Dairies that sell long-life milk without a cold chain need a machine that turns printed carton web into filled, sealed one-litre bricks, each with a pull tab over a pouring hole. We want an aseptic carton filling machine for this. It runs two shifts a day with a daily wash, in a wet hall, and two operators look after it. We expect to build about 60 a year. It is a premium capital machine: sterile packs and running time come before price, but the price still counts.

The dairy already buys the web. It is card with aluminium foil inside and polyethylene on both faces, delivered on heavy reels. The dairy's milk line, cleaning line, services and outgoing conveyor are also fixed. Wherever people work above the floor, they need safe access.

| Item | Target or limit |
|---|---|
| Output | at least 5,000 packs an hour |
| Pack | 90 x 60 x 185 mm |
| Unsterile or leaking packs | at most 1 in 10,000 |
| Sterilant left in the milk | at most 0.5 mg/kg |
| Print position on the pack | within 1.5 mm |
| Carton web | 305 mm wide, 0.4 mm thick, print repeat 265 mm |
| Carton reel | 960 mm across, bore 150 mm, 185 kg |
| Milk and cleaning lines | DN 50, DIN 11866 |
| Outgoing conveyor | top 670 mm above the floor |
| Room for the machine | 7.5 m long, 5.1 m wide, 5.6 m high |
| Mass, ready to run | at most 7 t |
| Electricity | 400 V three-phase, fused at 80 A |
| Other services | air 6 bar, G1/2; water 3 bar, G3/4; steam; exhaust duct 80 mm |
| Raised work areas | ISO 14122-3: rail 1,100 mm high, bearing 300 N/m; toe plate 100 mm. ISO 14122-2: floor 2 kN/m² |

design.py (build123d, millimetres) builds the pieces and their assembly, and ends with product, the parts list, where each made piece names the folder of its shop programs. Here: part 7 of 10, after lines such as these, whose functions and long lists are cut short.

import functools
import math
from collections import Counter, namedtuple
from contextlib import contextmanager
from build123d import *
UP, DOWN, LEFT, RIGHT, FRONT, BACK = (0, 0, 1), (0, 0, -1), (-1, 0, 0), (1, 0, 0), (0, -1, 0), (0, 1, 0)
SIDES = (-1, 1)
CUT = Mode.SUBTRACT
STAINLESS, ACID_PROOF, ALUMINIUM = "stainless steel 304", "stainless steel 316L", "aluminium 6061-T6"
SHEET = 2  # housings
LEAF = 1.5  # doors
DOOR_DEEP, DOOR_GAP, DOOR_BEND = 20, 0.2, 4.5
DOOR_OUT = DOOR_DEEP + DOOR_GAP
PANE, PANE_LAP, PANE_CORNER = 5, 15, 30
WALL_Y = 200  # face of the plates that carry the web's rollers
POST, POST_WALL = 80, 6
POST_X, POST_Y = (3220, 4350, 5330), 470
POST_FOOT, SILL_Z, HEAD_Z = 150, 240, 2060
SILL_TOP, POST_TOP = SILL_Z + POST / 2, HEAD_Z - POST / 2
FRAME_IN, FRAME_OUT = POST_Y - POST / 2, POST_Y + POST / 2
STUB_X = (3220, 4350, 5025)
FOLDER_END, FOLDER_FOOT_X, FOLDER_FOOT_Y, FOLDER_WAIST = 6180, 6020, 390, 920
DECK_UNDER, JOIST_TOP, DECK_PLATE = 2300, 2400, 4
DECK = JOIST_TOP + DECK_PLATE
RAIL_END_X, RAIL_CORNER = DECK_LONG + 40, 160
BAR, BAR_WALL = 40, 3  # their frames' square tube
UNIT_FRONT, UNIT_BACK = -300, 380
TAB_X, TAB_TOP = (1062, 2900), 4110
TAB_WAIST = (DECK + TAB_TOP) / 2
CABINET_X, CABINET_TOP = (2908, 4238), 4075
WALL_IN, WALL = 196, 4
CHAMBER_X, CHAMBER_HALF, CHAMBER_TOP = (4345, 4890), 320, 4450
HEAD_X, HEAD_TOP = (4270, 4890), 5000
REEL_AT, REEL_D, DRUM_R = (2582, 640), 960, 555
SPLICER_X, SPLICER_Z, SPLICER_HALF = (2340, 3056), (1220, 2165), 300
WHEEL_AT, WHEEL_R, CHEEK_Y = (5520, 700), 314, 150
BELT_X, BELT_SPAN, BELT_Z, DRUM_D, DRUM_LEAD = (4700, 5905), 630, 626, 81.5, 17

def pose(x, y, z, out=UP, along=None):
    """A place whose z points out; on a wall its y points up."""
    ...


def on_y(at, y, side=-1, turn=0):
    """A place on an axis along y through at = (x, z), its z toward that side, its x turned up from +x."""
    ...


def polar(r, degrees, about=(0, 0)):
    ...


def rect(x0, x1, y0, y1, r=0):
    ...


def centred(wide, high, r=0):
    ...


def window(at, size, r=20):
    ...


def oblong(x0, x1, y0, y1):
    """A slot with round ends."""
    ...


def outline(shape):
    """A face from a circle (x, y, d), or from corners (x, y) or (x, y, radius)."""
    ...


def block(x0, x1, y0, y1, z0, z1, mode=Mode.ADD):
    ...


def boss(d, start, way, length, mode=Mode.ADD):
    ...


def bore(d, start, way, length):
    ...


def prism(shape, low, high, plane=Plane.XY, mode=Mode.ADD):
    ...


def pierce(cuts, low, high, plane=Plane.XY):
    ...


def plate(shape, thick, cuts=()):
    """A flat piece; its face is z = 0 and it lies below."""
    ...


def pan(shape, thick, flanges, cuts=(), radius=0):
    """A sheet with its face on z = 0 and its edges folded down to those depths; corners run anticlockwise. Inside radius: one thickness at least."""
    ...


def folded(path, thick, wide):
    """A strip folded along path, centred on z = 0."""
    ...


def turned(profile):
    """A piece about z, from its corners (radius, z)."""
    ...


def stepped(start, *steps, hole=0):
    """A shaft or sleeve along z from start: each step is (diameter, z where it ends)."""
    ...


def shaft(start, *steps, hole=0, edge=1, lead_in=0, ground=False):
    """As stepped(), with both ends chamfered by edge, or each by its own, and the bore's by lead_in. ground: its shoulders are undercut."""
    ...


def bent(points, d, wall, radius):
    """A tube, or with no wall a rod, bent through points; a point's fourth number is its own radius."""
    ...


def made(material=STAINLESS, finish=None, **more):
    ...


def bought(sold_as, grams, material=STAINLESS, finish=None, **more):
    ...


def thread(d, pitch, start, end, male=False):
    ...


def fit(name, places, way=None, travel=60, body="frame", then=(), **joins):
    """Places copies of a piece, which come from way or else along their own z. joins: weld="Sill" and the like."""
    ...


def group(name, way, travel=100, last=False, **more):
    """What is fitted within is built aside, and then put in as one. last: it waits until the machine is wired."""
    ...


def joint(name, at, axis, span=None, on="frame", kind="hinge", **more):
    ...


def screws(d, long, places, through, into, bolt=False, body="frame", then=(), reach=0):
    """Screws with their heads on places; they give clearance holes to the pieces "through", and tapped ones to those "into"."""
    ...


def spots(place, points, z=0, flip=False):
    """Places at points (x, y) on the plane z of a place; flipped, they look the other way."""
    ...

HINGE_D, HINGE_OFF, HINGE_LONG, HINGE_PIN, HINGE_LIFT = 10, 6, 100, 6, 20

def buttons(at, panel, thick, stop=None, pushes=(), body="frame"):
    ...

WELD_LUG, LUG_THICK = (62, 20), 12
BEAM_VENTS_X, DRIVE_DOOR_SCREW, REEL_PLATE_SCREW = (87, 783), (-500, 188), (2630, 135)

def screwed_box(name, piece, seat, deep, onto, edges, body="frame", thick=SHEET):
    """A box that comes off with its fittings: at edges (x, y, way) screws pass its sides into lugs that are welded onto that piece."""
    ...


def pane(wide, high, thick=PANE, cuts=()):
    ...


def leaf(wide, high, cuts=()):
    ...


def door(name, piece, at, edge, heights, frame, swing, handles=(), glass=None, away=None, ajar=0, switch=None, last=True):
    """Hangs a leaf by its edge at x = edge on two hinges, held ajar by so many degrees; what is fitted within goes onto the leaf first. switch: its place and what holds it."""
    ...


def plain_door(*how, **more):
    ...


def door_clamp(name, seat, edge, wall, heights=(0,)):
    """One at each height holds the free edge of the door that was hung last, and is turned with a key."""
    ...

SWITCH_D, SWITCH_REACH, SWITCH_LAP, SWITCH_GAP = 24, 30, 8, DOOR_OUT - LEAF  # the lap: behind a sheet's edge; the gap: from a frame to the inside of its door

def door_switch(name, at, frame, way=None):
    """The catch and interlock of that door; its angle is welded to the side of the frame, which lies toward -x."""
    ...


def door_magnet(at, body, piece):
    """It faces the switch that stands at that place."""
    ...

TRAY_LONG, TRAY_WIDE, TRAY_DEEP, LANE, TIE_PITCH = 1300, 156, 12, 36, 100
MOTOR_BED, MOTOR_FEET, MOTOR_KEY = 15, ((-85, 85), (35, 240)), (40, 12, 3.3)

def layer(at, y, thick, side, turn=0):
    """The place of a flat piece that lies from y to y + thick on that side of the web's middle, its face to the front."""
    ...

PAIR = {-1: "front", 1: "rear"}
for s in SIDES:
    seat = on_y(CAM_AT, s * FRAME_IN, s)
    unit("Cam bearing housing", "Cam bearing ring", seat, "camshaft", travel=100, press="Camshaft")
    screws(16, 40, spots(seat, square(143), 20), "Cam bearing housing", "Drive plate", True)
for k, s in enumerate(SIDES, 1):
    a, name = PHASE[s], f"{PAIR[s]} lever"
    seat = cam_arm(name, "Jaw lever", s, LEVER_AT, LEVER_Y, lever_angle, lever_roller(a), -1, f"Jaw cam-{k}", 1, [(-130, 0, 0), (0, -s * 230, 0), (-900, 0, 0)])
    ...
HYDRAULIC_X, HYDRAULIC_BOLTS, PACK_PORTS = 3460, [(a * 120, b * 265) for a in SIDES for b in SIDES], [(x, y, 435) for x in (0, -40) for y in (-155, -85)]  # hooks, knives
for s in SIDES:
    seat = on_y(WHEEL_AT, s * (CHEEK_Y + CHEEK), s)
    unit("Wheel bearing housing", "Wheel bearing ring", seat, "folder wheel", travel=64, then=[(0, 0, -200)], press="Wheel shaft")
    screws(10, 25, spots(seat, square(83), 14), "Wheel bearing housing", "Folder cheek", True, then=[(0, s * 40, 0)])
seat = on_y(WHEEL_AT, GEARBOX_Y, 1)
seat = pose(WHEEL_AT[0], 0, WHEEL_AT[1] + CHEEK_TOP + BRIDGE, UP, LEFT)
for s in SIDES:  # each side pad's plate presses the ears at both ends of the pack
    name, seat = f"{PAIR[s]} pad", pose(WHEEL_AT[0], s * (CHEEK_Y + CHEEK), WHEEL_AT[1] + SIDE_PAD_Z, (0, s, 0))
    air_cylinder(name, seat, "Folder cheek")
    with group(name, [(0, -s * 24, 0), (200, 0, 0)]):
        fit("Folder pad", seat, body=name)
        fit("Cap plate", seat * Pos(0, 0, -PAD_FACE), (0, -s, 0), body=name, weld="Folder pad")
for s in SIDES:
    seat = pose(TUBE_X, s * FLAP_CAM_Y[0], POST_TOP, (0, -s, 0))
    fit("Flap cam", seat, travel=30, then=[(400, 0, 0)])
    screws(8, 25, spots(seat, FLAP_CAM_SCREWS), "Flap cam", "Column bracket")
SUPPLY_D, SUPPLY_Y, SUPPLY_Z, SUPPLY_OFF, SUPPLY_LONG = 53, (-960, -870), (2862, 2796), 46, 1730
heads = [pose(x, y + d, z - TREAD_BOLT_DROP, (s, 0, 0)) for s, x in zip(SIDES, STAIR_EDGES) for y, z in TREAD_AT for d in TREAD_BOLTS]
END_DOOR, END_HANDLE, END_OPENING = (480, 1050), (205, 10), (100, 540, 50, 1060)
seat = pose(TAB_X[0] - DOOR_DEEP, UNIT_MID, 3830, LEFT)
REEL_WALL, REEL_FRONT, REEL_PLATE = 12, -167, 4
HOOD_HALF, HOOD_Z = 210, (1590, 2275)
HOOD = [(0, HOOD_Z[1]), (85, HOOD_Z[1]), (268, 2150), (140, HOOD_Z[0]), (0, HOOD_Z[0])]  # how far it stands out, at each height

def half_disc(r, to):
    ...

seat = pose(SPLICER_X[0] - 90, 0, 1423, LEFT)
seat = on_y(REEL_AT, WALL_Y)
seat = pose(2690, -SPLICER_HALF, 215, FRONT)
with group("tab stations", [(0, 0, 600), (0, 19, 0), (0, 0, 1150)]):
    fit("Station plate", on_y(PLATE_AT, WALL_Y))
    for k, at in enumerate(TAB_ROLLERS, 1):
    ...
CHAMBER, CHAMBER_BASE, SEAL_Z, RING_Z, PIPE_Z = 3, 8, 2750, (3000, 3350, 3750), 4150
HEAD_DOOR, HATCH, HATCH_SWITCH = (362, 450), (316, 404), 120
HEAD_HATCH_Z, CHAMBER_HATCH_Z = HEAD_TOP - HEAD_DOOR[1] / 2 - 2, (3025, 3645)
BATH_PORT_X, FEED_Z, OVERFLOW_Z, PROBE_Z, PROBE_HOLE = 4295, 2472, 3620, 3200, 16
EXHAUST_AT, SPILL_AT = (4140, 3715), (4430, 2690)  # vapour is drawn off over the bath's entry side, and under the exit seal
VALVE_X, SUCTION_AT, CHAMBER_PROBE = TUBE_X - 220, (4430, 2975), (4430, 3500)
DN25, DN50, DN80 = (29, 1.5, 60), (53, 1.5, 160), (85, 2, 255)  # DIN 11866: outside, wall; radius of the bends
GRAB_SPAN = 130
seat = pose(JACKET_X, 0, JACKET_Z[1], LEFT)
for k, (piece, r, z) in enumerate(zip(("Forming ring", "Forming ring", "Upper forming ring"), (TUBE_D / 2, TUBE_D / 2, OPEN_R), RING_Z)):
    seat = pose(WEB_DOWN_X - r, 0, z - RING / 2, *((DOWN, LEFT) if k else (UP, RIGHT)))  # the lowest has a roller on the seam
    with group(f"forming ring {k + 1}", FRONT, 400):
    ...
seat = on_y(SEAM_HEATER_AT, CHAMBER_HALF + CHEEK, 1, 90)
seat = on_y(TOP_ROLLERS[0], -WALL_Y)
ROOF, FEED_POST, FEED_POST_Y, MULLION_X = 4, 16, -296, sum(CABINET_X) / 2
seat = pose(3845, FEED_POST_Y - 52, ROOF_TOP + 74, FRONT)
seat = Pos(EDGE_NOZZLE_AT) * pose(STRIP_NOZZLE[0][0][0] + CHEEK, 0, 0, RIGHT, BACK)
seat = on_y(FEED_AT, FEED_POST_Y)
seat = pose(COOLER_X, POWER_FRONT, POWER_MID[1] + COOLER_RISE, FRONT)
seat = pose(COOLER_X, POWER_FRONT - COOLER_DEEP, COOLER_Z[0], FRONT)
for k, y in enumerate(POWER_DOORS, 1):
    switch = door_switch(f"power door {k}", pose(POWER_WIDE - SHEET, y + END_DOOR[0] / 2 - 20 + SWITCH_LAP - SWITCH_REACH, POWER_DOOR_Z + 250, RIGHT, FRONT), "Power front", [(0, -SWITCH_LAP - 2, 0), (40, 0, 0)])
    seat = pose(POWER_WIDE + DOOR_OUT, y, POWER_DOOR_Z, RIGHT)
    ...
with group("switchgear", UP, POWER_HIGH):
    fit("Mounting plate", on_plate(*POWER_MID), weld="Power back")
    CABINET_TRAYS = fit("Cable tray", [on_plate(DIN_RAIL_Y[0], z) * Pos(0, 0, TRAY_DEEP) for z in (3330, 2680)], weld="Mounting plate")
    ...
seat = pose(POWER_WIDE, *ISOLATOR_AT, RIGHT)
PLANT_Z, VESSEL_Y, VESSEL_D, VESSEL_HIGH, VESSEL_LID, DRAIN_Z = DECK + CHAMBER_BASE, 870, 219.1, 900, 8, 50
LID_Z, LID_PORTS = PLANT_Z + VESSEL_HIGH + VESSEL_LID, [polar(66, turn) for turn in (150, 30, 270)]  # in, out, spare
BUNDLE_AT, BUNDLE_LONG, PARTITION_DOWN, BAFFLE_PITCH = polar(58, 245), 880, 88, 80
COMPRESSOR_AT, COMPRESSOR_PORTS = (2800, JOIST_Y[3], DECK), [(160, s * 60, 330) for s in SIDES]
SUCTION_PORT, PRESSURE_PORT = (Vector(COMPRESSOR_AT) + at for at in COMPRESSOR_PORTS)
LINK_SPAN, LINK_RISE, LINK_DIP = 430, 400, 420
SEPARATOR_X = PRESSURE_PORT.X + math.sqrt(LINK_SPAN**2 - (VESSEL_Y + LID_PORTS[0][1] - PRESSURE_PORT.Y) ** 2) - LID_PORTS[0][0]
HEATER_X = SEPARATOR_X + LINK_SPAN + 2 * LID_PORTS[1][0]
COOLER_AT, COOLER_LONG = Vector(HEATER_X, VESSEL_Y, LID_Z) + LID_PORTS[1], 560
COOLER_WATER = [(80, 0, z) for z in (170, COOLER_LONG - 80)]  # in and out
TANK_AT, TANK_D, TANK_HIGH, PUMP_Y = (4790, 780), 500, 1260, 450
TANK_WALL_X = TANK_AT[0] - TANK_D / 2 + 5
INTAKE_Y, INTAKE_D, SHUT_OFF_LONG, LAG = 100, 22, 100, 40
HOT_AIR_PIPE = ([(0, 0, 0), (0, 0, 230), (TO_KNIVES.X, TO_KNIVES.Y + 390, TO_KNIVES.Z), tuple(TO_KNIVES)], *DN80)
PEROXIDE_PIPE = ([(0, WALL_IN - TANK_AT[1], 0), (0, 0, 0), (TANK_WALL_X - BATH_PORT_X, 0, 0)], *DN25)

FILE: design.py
@bought("sewn mineral wool jacket with straps, 40 thick on the air heater and 20 on its cooler and pipe", 8400, "felt", "light grey plastic")
def make_lagging():
    top, neck = VESSEL_HIGH + VESSEL_LID, Vector(*LID_PORTS[1], VESSEL_HIGH + VESSEL_LID)
    with BuildPart() as part:
        add(stepped(0, (VESSEL_D + 2 * LAG, top + LAG)))
        boss(114 + LAG, neck, UP, COOLER_LONG + 10)
        with Locations(neck + (0, 0, COOLER_LONG)):
            add(bent(HOT_AIR_PIPE[0], DN80[0] + LAG + 0.2, LAG / 2, DN80[2]))
        bore(VESSEL_D + 0.1, (0, 0, 0), UP, top)
        bore(232, (0, 0, VESSEL_HIGH - 1), UP, VESSEL_LID + 1.5)
        pierce([(*at, d) for at, d in zip((LID_PORTS[0], BUNDLE_AT), (55, 108))], top, top + COOLER_LONG)
        with Locations(neck):
            add(stepped(0, (62, 129), (115, COOLER_LONG - 39), (DN80[0] + 1, COOLER_LONG + 11)), mode=CUT)
        for at in COOLER_WATER:
            bore(40, neck + at, LEFT, 50)
        bore(34, (0, 0, VESSEL_HIGH - DRAIN_Z), FRONT, VESSEL_D)
    return part.part


@made(ACID_PROOF)
def make_peroxide_pipe():
    return bent(*PEROXIDE_PIPE)


EXHAUST_Y, FAN_Z, FAN_INLET, FAN_PORTS, FAN_TAIL = 560, 3490, 44, (65, 105), 30
TO_BATH = Vector(EXHAUST_AT[0] - SPILL_AT[0], WALL_IN - CHAMBER_HALF, EXHAUST_AT[1] - SPILL_AT[1])
EXHAUST_OUT = EXHAUST_Y - CHAMBER_HALF
EXHAUST_PIPE = ([(0, 0, 0), (0, EXHAUST_OUT, 0), (TO_BATH.X, EXHAUST_OUT, -TO_BATH.X), (TO_BATH.X, EXHAUST_OUT, TO_BATH.Z), tuple(TO_BATH)], *DN50)


@made(ACID_PROOF)
def make_exhaust_pipe():
    """The fan draws 50 m3/h from each end: room air goes in by the bath lid's slot at 1 m/s, and up round the tube at 0.6 m/s."""
    with BuildPart() as part:
        add(bent(*EXHAUST_PIPE))
        bore(FAN_INLET, (TO_BATH.X, EXHAUST_OUT, FAN_Z - SPILL_AT[1]), LEFT, DN50[0])
    return part.part


@bought("radial fume blower 316L, EC motor 24 V 48 W with speed signal, 110 m3/h at 500 Pa, inlet with weld saddle DN 50 and two hose tails, outlet spigot 80", 3600, ACID_PROOF)
def make_exhaust_fan():
    """The dairy's duct to the open air goes on its spigot, EN 1506. It runs on when a door is opened; if it stops, the bath is drained."""
    with BuildPart() as part:
        add(stepped(10, (FAN_INLET + 6, 130), (190, 216), (80, 260)))
        boss(79.5, (-50, 0, 173), BACK, 170)
        add(stepped(0, (FAN_INLET, 131.5), (187, 214.5)), mode=CUT)
        bore(77, (-50, 0, 173), BACK, 170)
        bore(DN50[0], (0, -50, 0), BACK, 100)
        for z in FAN_PORTS:
            boss(20, (0, FAN_TAIL, z), FRONT, FAN_TAIL - FAN_INLET / 2 - 0.5)
    return part.part


TOWER_TRAY, = fit("Cable tray", pose(4560, CHAMBER_HALF + TRAY_DEEP, 2650, BACK, UP), travel=400, weld="Chamber back")
fit("Peroxide pipe", Pos(BATH_PORT_X, PUMP_Y, FEED_Z), BACK, 450, weld="Bath back, Bath valve")

# Exhaust: the bath's entry side, the space under the exit seal and the breathers of chamber and tank; fan; the dairy's duct.
with group("exhaust", BACK, 400):
    fit("Exhaust pipe", Pos(SPILL_AT[0], CHAMBER_HALF, SPILL_AT[1]), weld="Chamber back, Bath back")
    fit("Exhaust fan", pose(EXHAUST_AT[0], EXHAUST_Y, FAN_Z, LEFT), weld="Exhaust pipe")

# Sterile air: chamber and make-up filter, compressor, separator, heater, cooler, air knives, and down through the chamber again.
fit("Compressor", Pos(COMPRESSOR_AT))
screws(8, 25, spots(Pos(COMPRESSOR_AT), [(s * 272, 0) for s in SIDES], 12), "Middle deck plate", "Deck joist")
fit("Suction pipe", Pos(SUCTION_AT[0], CHAMBER_HALF, SUCTION_AT[1]), UP, then=[(0, 350, 0)], weld="Chamber back, Compressor")
fit("Intake filter", Pos(SUCTION_AT[0], CHAMBER_HALF + INTAKE_Y, SUCTION_AT[1] + DN50[0] / 2), weld="Suction pipe")
shells = [Pos(SEPARATOR_X, VESSEL_Y, PLANT_Z), pose(HEATER_X, VESSEL_Y, PLANT_Z + VESSEL_HIGH, DOWN, BACK)]
separator, heater = (spots(Pos(x, VESSEL_Y, LID_Z), LID_PORTS) for x in (SEPARATOR_X, HEATER_X))
fit("Vessel shell", shells, UP, weld="Chamber base")
fit("Vessel lid", Pos(SEPARATOR_X, VESSEL_Y, LID_Z), weld="Vessel shell")
fit("Air heater", Pos(HEATER_X, VESSEL_Y, LID_Z), travel=BUNDLE_LONG + 10, weld="Vessel shell")
for name, shell in zip(("Drain trap", "Transmitter"), shells):
    fit(name, shell * pose(-VESSEL_D / 2, 0, DRAIN_Z, LEFT), weld="Vessel shell")
fit("Port cap", separator[2], weld="Vessel lid")
fit("Air cooler", heater[1], weld="Air heater")
inlet = separator[0].position
fit("Link pipe", pose(inlet.X, inlet.Y, PRESSURE_PORT.Z + LINK_DIP, UP, (PRESSURE_PORT.X - inlet.X, PRESSURE_PORT.Y - inlet.Y, 0)), travel=200, weld="Vessel lid, Compressor")
fit("Link pipe", separator[1] * Pos(0, 0, -VESSEL_LID), travel=LINK_DIP + 20, weld="Vessel lid, Air heater")
fit("Hot air pipe", Pos(COOLER_AT) * Pos(0, 0, COOLER_LONG), weld="Air cooler, Head back")
fit("Lagging", Pos(HEATER_X, VESSEL_Y, PLANT_Z), "tied", rests="Chamber base")

# Peroxide: tank, pump, the bath's floor; the overflow leads back.
fit("Peroxide pipe", Pos(BATH_PORT_X, TANK_AT[1], OVERFLOW_Z), BACK, 350, weld="Bath back, Tank shell")
with group("tank", [(20, 0, 0), (0, 0, 1050), (0, 1000, 0)]):
    fit("Tank shell", Pos(*TANK_AT, PLANT_Z), weld="Chamber base")
    fit("Peroxide pump", Pos(TANK_AT[0], PUMP_Y, FEED_Z), FRONT, weld="Tank shell, Chamber base")
    fit("Bath valve", Pos(TANK_WALL_X, PUMP_Y, FEED_Z), LEFT, weld="Peroxide pump")
    fit("Tank lid", Pos(*TANK_AT, PLANT_Z + TANK_HIGH + 6), weld="Tank shell")
    fit("Relief valve", Pos(TANK_AT[0], TANK_AT[1] + 150, PLANT_Z + TANK_HIGH + 6) * Rot(Z=210), weld="Tank lid")

# Product and cleaning liquid: supply pipes, valve, fill pipe.
for k, y, z in zip((1, 2), SUPPLY_Y, SUPPLY_Z):
    fit("Product pipe", Pos(RAIL_END_X + SUPPLY_OFF, y + SUPPLY_LONG, z), BACK, 1800, weld="Product valve", clamp=f"Pipe hanger-{k}, Pipe hanger-{k + 2}")


# ---------------------------------------------------------------- doors of the pull-tab unit

UPPER_DOOR, WIDE_DOOR, NARROW_DOOR, TAB_DOOR_HIGH = 436, 622, 372, 810
UPPER_DOOR_Z, LOWER_DOOR_Z, STILE, TAB_WINDOW_R = 3673, 2846, 52, 20
JAW_WINDOW = rect(100, 436, -86, 640, 75)


def tab_door(wide):
    return leaf(wide, TAB_DOOR_HIGH, [centred(wide - 2 * STILE, TAB_DOOR_HIGH - 2 * STILE, TAB_WINDOW_R)])


def tab_pane(wide):
    return plate(centred(wide - 2 * (STILE - PANE_LAP), TAB_DOOR_HIGH - 2 * (STILE - PANE_LAP), TAB_WINDOW_R + PANE_LAP), PANE)


@made()
def make_outer_tab_door():
    return tab_door(UPPER_DOOR)


@made()
def make_inner_tab_door():
    return tab_door(UPPER_DOOR)


@made()
def make_wide_tab_door():
    return tab_door(WIDE_DOOR)


@made()
def make_narrow_tab_door():
    return tab_door(NARROW_DOOR)


@made("PC", "clear")
def make_jaw_pane():
    """It also glazes the upper doors of the pull-tab unit."""
    return plate(grown([(x, y, PANE_LAP) for x, y, _ in JAW_WINDOW], PANE_LAP), PANE)


@made("PC", "clear")
def make_wide_tab_pane():
    return tab_pane(WIDE_DOOR)


@made("PC", "clear")
def make_narrow_tab_pane():
    return tab_pane(NARROW_DOOR)


NARROW_PANE, UPPER_PANE = ("Narrow tab pane", 0, 0), ("Jaw pane", *tuple(-outline(JAW_WINDOW).center())[:2])
TAB_DOORS = (  # leaf, pane, width, middle, the way from its hinges to its free edge, swing
    ("Wide", ("Wide tab pane", 0, 0), WIDE_DOOR, 1394, LOWER_DOOR_Z, RIGHT, 140),
    ("Narrow", NARROW_PANE, NARROW_DOOR, 1919, LOWER_DOOR_Z, RIGHT, 106),
    ("Narrow", NARROW_PANE, NARROW_DOOR, 2299, LOWER_DOOR_Z, LEFT, 102),
    ("Narrow", NARROW_PANE, NARROW_DOOR, 2696, LOWER_DOOR_Z, LEFT, 140),
    ("Outer", UPPER_PANE, UPPER_DOOR, 1300, UPPER_DOOR_Z, RIGHT, 140),
    ("Inner", UPPER_PANE, UPPER_DOOR, 1744, UPPER_DOOR_Z, LEFT, 110),
    ("Inner", UPPER_PANE, UPPER_DOOR, 2213, UPPER_DOOR_Z, RIGHT, 110),
    ("Outer", UPPER_PANE, UPPER_DOOR, 2660, UPPER_DOOR_Z, LEFT, 134),
)
for k, (kind, glass, wide, x, z, way, swing) in enumerate(TAB_DOORS, 1):
    over = UP if z > TAB_WAIST else DOWN
    inset = 33 if k in (1, 4) else 22  # these two shut on a mullion
    switch = pose(x + way[0] * (wide / 2 - inset), UNIT_FRONT, TAB_WAIST + over[2] * (BAR / 2 + SWITCH_REACH), FRONT, over)
    plain_door(f"tab door {k}", f"{kind} tab door", pose(x, UNIT_FRONT - DOOR_OUT, z, FRONT, way), -wide / 2, (-330, 330), "Tab post, Tab mullion", swing,
               handles=[(wide / 2 - STILE / 2 + 4, 0)] * (kind != "Inner"), glass=glass, switch=(switch, "Tab rail"))


@made()
def make_tab_back_cover():
    return plate(centred(910, TAB_TOP - DECK - 12), LEAF)


plain_door("tab end door", "Tab end door", pose(TAB_X[0] - SHEET - DOOR_OUT, 54, 2993, LEFT), -END_DOOR[0] / 2, (-400, 400), "Tab end sheet", 138, handles=[END_HANDLE],
           switch=(pose(TAB_X[0] - SHEET, UNIT_BACK - 6 - END_OPENING[1] + SWITCH_REACH, 3200, LEFT, BACK), "Tab end sheet"))


# ---------------------------------------------------------------- doors of the cabinet and the tower

CABINET_DOOR, CABINET_DOOR_HIGH, CABINET_DOOR_Z = 636, 1636, 3255
VALVE_WINDOW, VALVE_WINDOW_AT = (446, 922), (14, 262)
HEAD_PANE, MAGNET_POCKET, SPONGE = 12.7, 32, 8
SEAL_OPENING, SEAL_CORNER = [side + 6 for side in HATCH], 18
HATCH_SWITCH_Y = HATCH[0] / 2 + SWITCH_LAP - SWITCH_REACH


@made()
def make_strip_door():
    return leaf(CABINET_DOOR, CABINET_DOOR_HIGH)


@made()
def make_valve_door():
    return leaf(CABINET_DOOR, CABINET_DOOR_HIGH, [window(VALVE_WINDOW_AT, VALVE_WINDOW, 10)])


@made("PC", "clear")
def make_valve_pane():
    return pane(*VALVE_WINDOW)


@made()
def make_cabinet_back_cover():
    x, z, r = sum(CABINET_X) / 2 - EXHAUST_AT[0], EXHAUST_AT[1] - (CABINET_TOP + DECK) / 2, DN50[0] / 2 + 2
    return plate(centred(CABINET_X[1] - CABINET_X[0] - 12, CABINET_TOP - DECK - 12), LEAF, [oblong(x - 150, x + r, z - r, z + r)])


@made(ACID_PROOF)
def make_head_door():
    return leaf(*HEAD_DOOR, [centred(HEAD_DOOR[0] - 76, HEAD_DOOR[1] - 76, 12)])


@made("PC", "clear")
def make_head_pane():
    """It bears the seal all round; the interlock's magnet lies in one of its two pockets."""
    with BuildPart() as part:
        add(pane(*HATCH, HEAD_PANE))
        pierce([(HATCH_SWITCH_Y, s * HATCH_SWITCH, MAGNET_POCKET) for s in SIDES], -HEAD_PANE, -PANE)
    return part.part


@made("foam", "light grey rubber")
def make_door_seal():
    """Soft silicone sponge; the shut door squeezes it by a quarter."""
    return pane(*HATCH, SPONGE, [centred(*SEAL_OPENING, SEAL_CORNER)])


def hatch(name, x, z, s, wall, thick, hinges, swing, grip=False):
    """A sealed, glazed door of the sterile zone, in a wall that faces that side; a clamp draws its free edge onto the seal."""
    seat = pose(x + s * DOOR_OUT, 0, z, (s, 0, 0), BACK)
    switch = door_switch(name, pose(x - s * thick, HATCH_SWITCH_Y, z - HATCH_SWITCH, (s, 0, 0), FRONT), wall, [(0, -SWITCH_LAP - 2, 0), (s * 40, 0, 0)])
    with door(name, "Head door", seat, -HEAD_DOOR[0] / 2, (-hinges, hinges), wall, swing, ajar=4):
        if grip:
            fit("Grab bar", seat * pose(HEAD_DOOR[0] / 2 - 25, -GRAB_SPAN / 2, 0, LEFT, BACK), (s, 0, 0), body=name, weld="Head door")
        fit("Head pane", seat * Pos(0, 0, -LEAF), (-s, 0, 0), body=name, glue="Head door")
        fit("Door seal", seat * Pos(0, 0, -LEAF - HEAD_PANE), (-s, 0, 0), body=name, glue="Head pane")
        door_magnet(switch * Pos(0, 0, thick - PANE), name, "Head pane")
    door_clamp(name, seat, HEAD_DOOR[0] / 2, wall)


switches = [(pose(MULLION_X + s * (BAR / 2 + SWITCH_REACH), UNIT_FRONT, 3100, FRONT, (s, 0, 0)), "Cabinet post") for s in SIDES]
seat = pose(3250, UNIT_FRONT - DOOR_OUT, CABINET_DOOR_Z, FRONT)
with door("strip door", "Strip door", seat, -CABINET_DOOR / 2, (-650, 650), "Cabinet post", 108, handles=[(-276, 240), (276, 240)], switch=switches[0]):
    fit("Weld lug", spots(seat, [(s * 260, 615) for s in SIDES], -LEAF), BACK, body="strip door")
    screws(6, 12, spots(seat, [(s * 260, 615) for s in SIDES]), "Strip door", "Weld lug", True, "strip door")
plain_door("valve door", "Valve door", pose(3900, UNIT_FRONT - DOOR_OUT, CABINET_DOOR_Z, FRONT), CABINET_DOOR / 2, (-650, 650), "Cabinet post", 140, handles=[(-270, 240)], glass=("Valve pane", *VALVE_WINDOW_AT), switch=switches[1])
for name, z, swing in zip(("lower", "upper"), CHAMBER_HATCH_Z, (56, 138)):
    hatch(f"{name} chamber door", CHAMBER_X[1], z, 1, "Chamber front", CHAMBER, 110, swing)
for k, (s, x) in enumerate(zip(SIDES, HEAD_X), 1):
    hatch(f"head door {k}", x, HEAD_HATCH_Z, s, "Head hoop", SHEET, 145, 138, grip=s < 0)


# ---------------------------------------------------------------- reel door and splicer hood

GASKET = 20


def grown(shape, by):
    """Corners that run anticlockwise, moved outward."""
    points = [Vector(p[0], p[1]) for p in shape]
    ways = [(b - a).normalized() for a, b in zip(points, points[1:] + points[:1])]
    moved = [p + (ways[k - 1] - ways[k]) * (by / ways[k - 1].cross(ways[k]).Z) for k, p in enumerate(points)]
    return [(p.X, p.Y, corner[2] + by) for p, corner in zip(moved, shape)]


def gasket(shape):
    return plate(grown(shape, GASKET - 2), 4, [grown(shape, -2)])


def reel_window(by):
    face = half_disc(505 + by, by - 152)
    return face.fillet_2d(62 + by, [v for v in face.vertices() if abs(v.Y) > 1])


@made()
def make_reel_door():
    with BuildPart() as part:
        add(pan(rect(-DRUM_R, 0, -DRUM_R, DRUM_R), SHEET, (0, DOOR_DEEP, 0, 0), [reel_window(0)]))
        prism((outline(rect(-600, -2 * SHEET, -600, 600)) - outline((0, 0, 2 * DRUM_R - 0.2))).face(), -SHEET, 0, mode=CUT)
    return part.part


RIM_DEEP, REAR_RIM_R, RIM_STEP = 278, 510, 3


def drum_band(outer, inner, deep):
    return plate((half_disc(outer, -30) - outline((0, 0, 2 * inner))).face(), deep)


@made()
def make_reel_door_rim():
    return drum_band(DRUM_R - 0.1, DRUM_R - 0.1 - LEAF, RIM_DEEP)


@made()
def make_reel_door_ring():
    return drum_band(DRUM_R, REAR_RIM_R - 4, RIM_STEP)


@made()
def make_rear_reel_rim():
    return drum_band(REAR_RIM_R, REAR_RIM_R - LEAF, 96)


@made("PC", "clear")
def make_reel_pane():
    return plate(reel_window(PANE_LAP), PANE)


@made("rubber EPDM", "black rubber")
def make_reel_gasket():
    return plate(reel_window(GASKET - 2), 4, [reel_window(-2)])


@made()
def make_latch_tongue():
    return plate(centred(75, 70, 6), 8)


@made(threads=[thread(10, 1.5, (0, 0, 12), (0, 0, 0))])
def make_knob_boss():
    return shaft(0, (36, 12), hole=10)


STEM = WALL_Y - (REEL_FRONT - DOOR_OUT + SHEET + RIM_DEEP + RIM_STEP) - SWITCH_GAP


@made(threads=[thread(10, 1.5, (0, 0, 0), (0, 0, -14))])
def make_knob_stem():
    with BuildPart() as part:
        add(shaft(-STEM, (36, 0)))
        bore(10, (0, 0, 0), DOWN, 14)
    return part.part


HOOD_WINDOW = centred(290, 420, 35)
HOOD_FACE = Plane(((HOOD[2][0] + HOOD[3][0]) / 2, (HOOD[2][1] + HOOD[3][1]) / 2 - HOOD_Z[0], 0), DOWN, (HOOD[2][1] - HOOD[3][1], HOOD[3][0] - HOOD[2][0], 0))


@made()
def make_hood():
    with BuildPart() as part:
        add(folded([(x, z - HOOD_Z[0]) for x, z in HOOD[::-1]], LEAF, 2 * (HOOD_HALF - LEAF)))
        pierce([HOOD_WINDOW], -3, 1, HOOD_FACE)
    return part.part


@made()
def make_hood_side():
    return plate([(x, z - HOOD_Z[0], 2 * LEAF * bool(x)) for x, z in HOOD], LEAF)


@made("PC", "clear")
def make_hood_pane():
    return plate(grown(HOOD_WINDOW, PANE_LAP), PANE)


@made("rubber EPDM", "black rubber")
def make_hood_gasket():
    return gasket(HOOD_WINDOW)


def glazing(kind, at, sheet, body="frame", thick=LEAF, mirrored=False):
    """A pane bonded behind its sheet, and the rubber frame before it."""
    out = Plane(at).z_dir
    for name, top, deep, way in ((f"{kind} pane", -thick, PANE, -out), (f"{kind} gasket", 4, 4, out)):
        fit(name, at * (pose(0, 0, top - deep, DOWN, LEFT) if mirrored else Pos(0, 0, top)), tuple(way), 15, body, glue=sheet)


seat = on_y(REEL_AT, REEL_FRONT - DOOR_OUT)
switch = on_y(polar(DRUM_R - 17, 99, REEL_AT), WALL_Y - STEM, -1, 186)
with door("reel door", "Reel door", seat, 0, (-460, 400), "Reel front plate", 66, away=(-700, 0, 0), last=False):
    fit("Reel door rim", seat * Pos(0, 0, -SHEET), BACK, body="reel door", weld="Reel door")
    glazing("Reel", seat, "Reel door", "reel door", SHEET)
    fit("Reel door ring", seat * Pos(0, 0, -SHEET - RIM_DEEP), BACK, body="reel door", weld="Reel door rim")
    fit("Rear reel rim", seat * Pos(0, 0, -SHEET - RIM_DEEP - RIM_STEP), BACK, body="reel door", weld="Reel door ring")
    fit("Latch tongue", seat * Pos(-44, -10, 8), body="reel door", weld="Reel door")
    door_magnet(switch, "reel door", "Reel door ring")
with group("reel door switch", LEFT, 200):
    fit("Knob stem", switch * Pos(-SWITCH_REACH - 18, 0), weld="Reel wall")
    door_switch("reel door", switch, "Knob stem")
fit("Knob boss", pose(2615, REEL_FRONT, 1118, FRONT), weld="Reel front plate")
fit("Ball knob", pose(2615, REEL_FRONT - 12, 1118, FRONT))
seat = pose(SPLICER_X[0] - DOOR_GAP, 0, HOOD_Z[0], BACK)
pins = [(SPLICER_X[0] - HINGE_OFF, HOOD_HALF + HINGE_OFF, z) for z in (1680, 2090)]
fit("Hinge pin", [pose(*pin, UP, LEFT) for pin in pins], LEFT, weld="Splicer hoop")
switch = door_switch("hood", pose(SPLICER_X[0] - SWITCH_REACH, LEAF + SWITCH_GAP - HOOD_HALF, 2136, FRONT, LEFT), "Splicer hoop", LEFT)
with group("hood", [(0, 0, HINGE_LIFT + 1), (-400, 0, 0)], last=True):
    fit("Hood", seat, body="hood")
    for s in SIDES:
        fit("Hood side", seat * Pos(0, 0, s * HOOD_HALF + LEAF * (s < 0)), (0, s, 0), body="hood", weld="Hood")
    fit("Hinge socket", [pose(*pin, UP, BACK) for pin in pins], BACK, body="hood", weld="Hood side")
    glazing("Hood", seat * HOOD_FACE.location, "Hood", "hood")
    door_magnet(switch, "hood", "Hood side")
joint("hood", pins[0], DOWN, (0, 96), lifts_off=True)


# ---------------------------------------------------------------- covers and doors of the body

BODY_Y, BODY_TOP = FRAME_OUT + DOOR_OUT, 2012
DRIVE_DOOR_X, DRIVE_SEAM_Z = (3285, 4338), 1428
JAW_DOOR_X, JAW_DOOR_FOOT = (4368, 5340), 205
FOLDER_DOOR_AT = (5800, 1400)
FOLDER_DOOR = [(5363, 918), (6300, 918), (6410, 1114), (5543, BODY_TOP), (5363, BODY_TOP)]
FOLDER_WINDOW = [(5478, 1024, 60), (6100, 1024, 70), (6200, 1275, 110), (5712, 1752, 90), (5478, 1752, 60)]
PANEL_AT, PANEL_SIZE, PANEL_DEEP = (-222, 296), (404, 800), 70
PANEL_STOP, PANEL_KEY, PANEL_ENTRY = (-116, -252), (-114, -328), (-370, 150)
DRIVE_DOOR_WIDE, JAW_DOOR_SIZE = DRIVE_DOOR_X[1] - DRIVE_DOOR_X[0], (JAW_DOOR_X[1] - JAW_DOOR_X[0], BODY_TOP - JAW_DOOR_FOOT)
TUNNEL, TUNNEL_Z, TUNNEL_LONG = (260, 210), BELT_Z + 35, WHEEL_AT[0] + WHEEL_R + 850 - FOLDER_END  # ISO 13857: an arm's length from the wheel


def at_folder(shape):
    return [(x - FOLDER_DOOR_AT[0], z - FOLDER_DOOR_AT[1], *r) for x, z, *r in shape]


@made()
def make_upper_drive_door():
    return leaf(DRIVE_DOOR_WIDE, BODY_TOP - DRIVE_SEAM_Z - 4)


@made()
def make_lower_drive_door():
    return leaf(DRIVE_DOOR_WIDE, DRIVE_SEAM_Z - 244, [rect(-185, 115, -540, -82, 12)])


@made()
def make_drive_back_cover():
    return plate(centred(POST_X[1] - POST_X[0] + 24, 1800), LEAF)


@made()
def make_door_grip():
    return turned([(48, 0), (68, 0), (68, 9, 4), (48, 9)])

@made()
def make_jaw_door():
    return leaf(*JAW_DOOR_SIZE, [JAW_WINDOW, (*PANEL_ENTRY, 50)])


@made("rubber EPDM", "black rubber")
def make_jaw_gasket():
    return gasket(JAW_WINDOW)


def mirrored(piece):
    with BuildPart() as part:
        add(piece)
        mirror(about=Plane.YZ, mode=Mode.REPLACE)
    return part.part


@made()
def make_folder_door():
    return pan(at_folder(FOLDER_DOOR), LEAF, DOOR_DEEP, [at_folder(FOLDER_WINDOW)], DOOR_BEND)


@made()
def make_rear_folder_door():
    return mirrored(make_folder_door())


@made("PC", "clear")
def make_folder_pane():
    return plate(grown(at_folder(FOLDER_WINDOW), PANE_LAP), PANE)


@made("rubber EPDM", "black rubber")
def make_folder_gasket():
    return gasket(at_folder(FOLDER_WINDOW))


@made()
def make_folder_panel():
    return leaf(FOLDER_END - 5350, 698)


@made()
def make_folder_hood():
    path = [(FOLDER_END + SHEET, 225), (FOLDER_END + SHEET, FOLDER_DOOR[1][1]), *FOLDER_DOOR[1:4], (POST_X[2] + POST / 2, BODY_TOP)]
    with BuildPart() as part:
        add(folded(at_folder(path), SHEET, 2 * FRAME_OUT))
        block(FOLDER_END - FOLDER_DOOR_AT[0] - 1, FOLDER_END - FOLDER_DOOR_AT[0] + 3, *(TUNNEL_Z + s * (TUNNEL[1] / 2 - SHEET - LUG_THICK) - FOLDER_DOOR_AT[1] for s in SIDES), -100, 100, CUT)
    return part.part


@made()
def make_tunnel_half():
    """Two are welded into the outfeed's tunnel, into which the line's conveyor reaches."""
    return pan(rect(0, TUNNEL_LONG, -TUNNEL[0] / 2, TUNNEL[0] / 2), SHEET, (TUNNEL[1] / 2, 0, TUNNEL[1] / 2, 0))


PUMP_AT, FILTER_AT, FILTER_TOP = (3790, -410, SILL_TOP), (3160, -FRAME_OUT - 60, 1105), (0, 0, 2)
FILTER_OUTLETS, PUMP_OUTLETS = [(s * 10, 54, -20) for s in SIDES], [(*polar(72, 54 + 24 * k), 350) for k in range(4)]
TRAY_Z, NECK_HIGH = SILL_Z - POST / 2 - STEM - LEAF, DECK_UNDER - 18 - HEAD_Z - POST / 2


@made()
def make_pump_recess():
    with BuildPart() as part:
        add(pan(rect(0, 300, 0, 480), LEAF, (0, 200, 200, 200)))
        pierce([oblong(80, 200, -62, -30)], -480, -470, Plane.XZ)
    return part.part


@made()
def make_drip_tray():
    return pan(centred(1030, 1100), LEAF, 28, [(445, 0, 40)], DOOR_BEND)


@made()
def make_neck_sheet():
    return plate(rect(-30, STUB_X[2] - STUB_X[0] + 30, 0, NECK_HIGH), LEAF)


@made()
def make_body_roof():
    return folded([(0, NECK_HIGH), (0, 0), (POST_X[2] - STUB_X[2] - 8, 0)], LEAF, 2 * (POST_Y + 30))


@made()
def make_panel_box():
    return pan(centred(*PANEL_SIZE), LEAF, PANEL_DEEP, [(*PANEL_STOP, 22.3), (*PANEL_KEY, 22.3), window((0, 136), (305, 365), 3), window((48, -263), (205, 178), 3), window((40, -116), (210, 66), 3)])


def panel_unit(wide, high, rim):
    """A unit set into a cut-out 20 smaller, with its face sunk inside a rim."""
    with BuildPart() as part:
        prism(centred(wide, high, 8), 0, 7)
        prism(centred(wide - 20.4, high - 20.4, 4), -40, 0)
        pierce([centred(wide - 2 * rim, high - 2 * rim, 3)], 5, 7)
    return part.part


@bought("mimic display 325 x 385, 24 V, with adhesive gasket", 3000, "PC", "#5d6670 plastic")
def make_mimic_display():
    return panel_unit(325, 385, 10)


@bought("touch screen 225 x 198, 24 V, with adhesive gasket", 1100, "PC", "#2450a8 plastic")
def make_touch_screen():
    return panel_unit(225, 198, 34)


@bought("keypad with 8 lit keys, 24 V, with adhesive gasket", 500, "PC", "dark grey plastic")
def make_keypad():
    with BuildPart() as part:
        add(panel_unit(230, 86, 4))
        for x in (-81, -27, 27, 81):
            for y in (-21, 21):
                boss(28, (x, y, 5), UP, 10)
    return part.part


@bought("stainless hose clamp 14 with weld foot", 95)
def make_hose_clamp():
    with BuildPart() as part:
        add(stepped(0, (50, 3), (12, 46)))
        boss(22, (-8, 0, 46), RIGHT, 16)
        bore(WASH_D, (-8, 0, 46), RIGHT, 16)
    return part.part


WASH_D, WASH_END = 14, (-60, -425, 14)


@bought("wash-down hose 14, 1.6 m, with spray gun", 650, "rubber EPDM", "#2f78c4 plastic")
def make_wash_hose():
    path = [(215, -205, 58), (105, -148, 58, 60), (90, 0, 46), (-100, 0, 46), (-100, -195, 36), (140, -190, 30, 48), (140, -305, 20, 48), (-85, -245, 14, 44), (-85, -350, 14, 44), (105, -325, 14, 46), (105, -430, 14, 46), WASH_END]
    with BuildPart() as part:
        add(bent(path, WASH_D, 0, 84))
        boss(34, (195, -195, 58), (0.885, -0.465, 0), 60)
        boss(38, (235, -240, 58), BACK, 85)
    return part.part


@bought("central lubrication pump, 6 l clear reservoir, 4 metered outlets, 24 V, with weld-on base", 7500, STAINLESS, "#d9d2b8 plastic")
def make_lubrication_pump():
    with BuildPart() as part:
        add(turned([(0, 0), (95, 0), (95, 12), (85, 12), (85, 330), (95, 330), (95, 350), (50, 350), (50, 420, 10), (0, 420)]))
        for at in PUMP_OUTLETS:
            bore(4, at, DOWN, 12)
    return part.part


@bought("cooling water filter, 10 inch, inlet G3/4, three hose outlets DN 6, with weld-on bracket", 3200, threads=[thread(26.44, 1.814, (-54, 0, -20), (-38, 0, -20))])
def make_water_filter():
    with BuildPart() as part:
        add(turned([(0, -390), (42, -390, 20), (42, -40), (52, -40), (52, 0, 6), (0, 0)]))
        block(10, 60, 0, 60, -90, -50)
        ports = [(26.44, (-54, 0, -20), RIGHT), (6, FILTER_TOP, DOWN), *((6, at, FRONT) for at in FILTER_OUTLETS)]  # ISO 228, G3/4
        for _, at, way in ports:
            boss(36, at, way, 20)
        for d, at, way in ports:
            bore(d, at, way, 16)
            bore(d / 2 + 2, at, way, 68)
    return part.part


HOSE_D, COAX_D, HOSE_Y, HOSE_Z, HOSE_PITCH = 12, 6, FRAME_IN - 18, 900, 20


@bought("fivefold hose clamp DIN 3015, 4 x 12 and 6, on a stainless weld plate", 235)
def make_hose_block():
    with BuildPart() as part:
        block(-3 * HOSE_PITCH, 2 * HOSE_PITCH, -15, 15, 0, 32)
        pierce([((k - 1.5) * HOSE_PITCH, FRAME_IN - HOSE_Y, d) for k, d in enumerate([HOSE_D] * 4 + [COAX_D], -1)], -15, 15, Plane.XZ)
    return part.part


for s in SIDES:
    fit("Hose block", pose(POST_X[1], s * FRAME_IN, HOSE_Z, (0, -s, 0)), RIGHT, 100, then=[(0, s * 300, 0)], weld="Base post")
fit("Pump recess", pose(HYDRAULIC_X + 470, -300, SILL_TOP, BACK), FRONT, 250, weld="Motor bed")
fit("Lubrication pump", Pos(*PUMP_AT), FRONT, 250, weld="Drive sill")
fit("Water filter", Pos(*FILTER_AT), FRONT, weld="Base post")
for x in (3785, 5155):
    fit("Knob stem", [Pos(x + a * 400, b * POST_Y, SILL_Z - POST / 2) for a in SIDES for b in SIDES], DOWN, weld="Drive sill, Jaw sill, Folder sill")
    fit("Drip tray", pose(x, 0, TRAY_Z, DOWN), [(0, 0, -30), (0, -1200, 0)], weld="Knob stem")
for s in SIDES:
    fit("Neck sheet", layer((STUB_X[0], HEAD_Z + POST / 2), FRAME_OUT, LEAF, s), (0, s, 0), 30, then=[(0, 0, -250)], weld="Deck stub")
fit("Body roof", on_y((STUB_X[2] + POST / 2, HEAD_Z + POST / 2), 0), RIGHT, weld="Head rail")
for s in SIDES:
    fit("Folder panel", pose((FOLDER_END + 5346) / 2, s * (FRAME_OUT + DOOR_DEEP), 564, (0, s, 0)), weld="Folder sill")
fit("Folder hood", on_y(FOLDER_DOOR_AT, 0), RIGHT, 400, weld="Unit tie")
heads = [pose(FOLDER_END + SHEET + WELD_LUG[1] / 2, 0, TUNNEL_Z + s * TUNNEL[1] / 2, (0, 0, s), BACK) for s in SIDES]
fit("Weld lug", [at * Pos(0, 0, -SHEET) for at in heads], RIGHT, weld="Folder hood")
with group("tunnel", RIGHT, 250):
    for way in (UP, DOWN):
        fit("Tunnel half", pose(FOLDER_END + SHEET, 0, TUNNEL_Z, way) * Pos(0, 0, TUNNEL[1] / 2), weld="Tunnel half")
screws(6, 12, heads, "Tunnel half", "Weld lug", True)
seat = pose(FOLDER_END + SHEET + STEM, -POST_Y, 775, RIGHT)
fit("Knob stem", seat, weld="Folder hood")
fit("Ball knob", seat)
switches = [door_switch(f"{name} drive door", pose(DRIVE_DOOR_X[0] + 22, -FRAME_OUT, z + way[2] * SWITCH_REACH, FRONT, way), "Motor bed, Head rail") for name, z, way in (("lower", SILL_TOP + MOTOR_BED, UP), ("upper", POST_TOP, DOWN))]
seat = pose(sum(DRIVE_DOOR_X) / 2, -BODY_Y, (DRIVE_SEAM_Z + 236) / 2, FRONT)
with door("lower drive door", "Lower drive door", seat, DRIVE_DOOR_WIDE / 2, (-450, 520), "Base post", 99):
    door_magnet(switches[0], "lower drive door", "Lower drive door")
seat = pose(sum(DRIVE_DOOR_X) / 2, -BODY_Y, (DRIVE_SEAM_Z + 4 + BODY_TOP) / 2, FRONT)
with door("upper drive door", "Upper drive door", seat, DRIVE_DOOR_WIDE / 2, (-220, 220), "Base post", 99):
    fit("Door grip", seat * Pos(380, 24), body="upper drive door", weld="Upper drive door")
    fit("Weld lug", seat * Pos(*DRIVE_DOOR_SCREW, -LEAF) * Rot(Z=90), BACK, body="upper drive door", weld="Upper drive door")
    screws(6, 12, spots(seat, [DRIVE_DOOR_SCREW]), "Upper drive door", "Weld lug", True, "upper drive door")
    door_magnet(switches[1], "upper drive door", "Upper drive door")
for s in SIDES:
    name, piece = f"{PAIR[s]} folder door", "Rear folder door" if s > 0 else "Folder door"
    seat = pose(FOLDER_DOOR_AT[0], s * BODY_Y, FOLDER_DOOR_AT[1], (0, s, 0))
    switch = door_switch(name, pose(FOLDER_END - 200, s * FRAME_OUT, FOLDER_WAIST + POST / 2 + SWITCH_REACH, (0, s, 0), UP), "Folder sill")
    with door(name, piece, seat, -s * (FOLDER_DOOR[0][0] - FOLDER_DOOR_AT[0]), (-350, 530), "Base post", 99, ajar=3):
        door_magnet(switch, name, piece)
        glazing("Folder", seat, piece, name, mirrored=s > 0)
    name, piece = f"{PAIR[s]} jaw door", "Jaw door"
    seat = pose(sum(JAW_DOOR_X) / 2, s * BODY_Y, (JAW_DOOR_FOOT + BODY_TOP) / 2, (0, s, 0))
    switch = door_switch(name, pose(POST_X[2] - POST / 2 - SWITCH_REACH, s * FRAME_OUT, 950, (0, s, 0), LEFT), "Base post")
    with door(name, piece, seat, s * JAW_DOOR_SIZE[0] / 2, (-780, 300, 750), "Base post", 99 if s < 0 else 130, last=s > 0):
        door_magnet(switch, name, piece)
        if s < 0:
            panel = seat * Pos(*PANEL_AT, PANEL_DEEP)
            fit("Grommet", seat * Pos(*PANEL_ENTRY), travel=12, body=name, snap=piece)
            with screwed_box("operator panel", "Panel box", panel, PANEL_DEEP, piece, [(0, end * PANEL_SIZE[1] / 2, (0, end, 0)) for end in SIDES], name, LEAF):
                buttons(panel, "Panel box", LEAF, PANEL_STOP, [PANEL_KEY], name)
                for device, at in (("Mimic display", (0, 136)), ("Touch screen", (48, -263)), ("Keypad", (40, -116))):
                    fit(device, panel * Pos(*at), body=name, glue="Panel box")
            fit("Hose clamp", seat * Pos(-150, -215), body=name, weld=piece)
            fit("Knob boss", seat * Pos(-62, 800), body=name, weld=piece)
            fit("Latch tongue", seat * Pos(410, -850, 8), body=name, weld=piece)
            fit("Wash hose", seat * Pos(-150, -215), "threaded", body=name, clamp="Hose clamp")
        else:
            fit("Port cap", seat * Pos(*PANEL_ENTRY), body=name, weld=piece)
        glazing("Jaw", seat, piece, name)


# ---------------------------------------------------------------- cables and hoses: kinds, ends, holds and cut lengths

Line = namedtuple("Line", "kind d cores bend loose", defaults=["", 3, False])  # bend: the least inner radius, in diameters; loose: single wires
Stop = namedtuple("Stop", "at way entry off grip", defaults=[None, (0, 0, 0), 0])  # off: the side on which a bundle lies against its hold; grip: half a clamp's length

MAIN_CABLE, SERVO_CABLE = Line("6x2.5 screened cable", 11, "U V W PE BRAKE+ BRAKE-", 5), Line("6x0.75 screened cable", 8.5, "U V W PE DSL+ DSL-", 5)
MOTOR_CABLE, STEPPER_CABLE = Line("4x0.75 screened grey cable", 7, "U V W PE", 5), Line("4x0.75 screened cable", 7, "A+ A- B+ B-", 5)
PUMP_CABLE, HEATER_CABLE, COOLER_CABLE = Line("4x1.5 cable", 8, "L1 L2 L3 PE"), Line("4x4 cable", 11.4, "L1 L2 L3 PE"), Line("3x1 cable", 6.3, "L N PE")
NOZZLE_CABLE, CARTRIDGE_CABLE = Line("5x1 silicone cable", 7.5, "L N PE TC+ TC-"), Line("5x0.5 flex silicone cable", 6, "L N PE TC+ TC-", 7.5)
COAX, BUS_CABLE = Line("flexible PTFE coax 2.5 mm2", COAX_D, bend=5), Line("Cat5e cable", 6, bend=4)
BOX_CABLE, PANEL_CABLE, SENSOR_CABLE = Line("4x1.5 cable", 8, "US GND UP GNDP"), Line("8x0.34 flex cable", 6.8, bend=5), Line("4x0.25 cable", 4.5, bend=4)
AIR_FEED, AIR_LINE, PILOT_LINE = (Line(f"PU hose {d}x{bore}", d) for d, bore in ((10, 7), (8, 6), (6, 4)))
OIL_HOSE, WATER_HOSE, LUBE_LINE = Line("black hydraulic hose DN 6, 250 bar", HOSE_D), Line("EPDM water hose DN 6", HOSE_D), Line("white PA hose 4x2.5", 4, bend=5)
PLUGS = {"M8 4": (8, 30), "M12 4": (12, 40), "M12 8": (12, 40), "M12 power": (12, 46), "M17": (17, 52), "M23 6": (23, 64), "ferrule": (0, 5), "ring M8": (0, 14)}  # socket's diameter; plug's length
CORE_COLOURS, SOCKET_HIGH, TIE_HOLE = ("brown", "black", "grey", "blue", "white", "red"), 10, 6
LAID = {}


def wires(mm2, nets):
    return Line(f"{mm2} mm2", 1.2 + 1.55 * math.sqrt(mm2), nets)
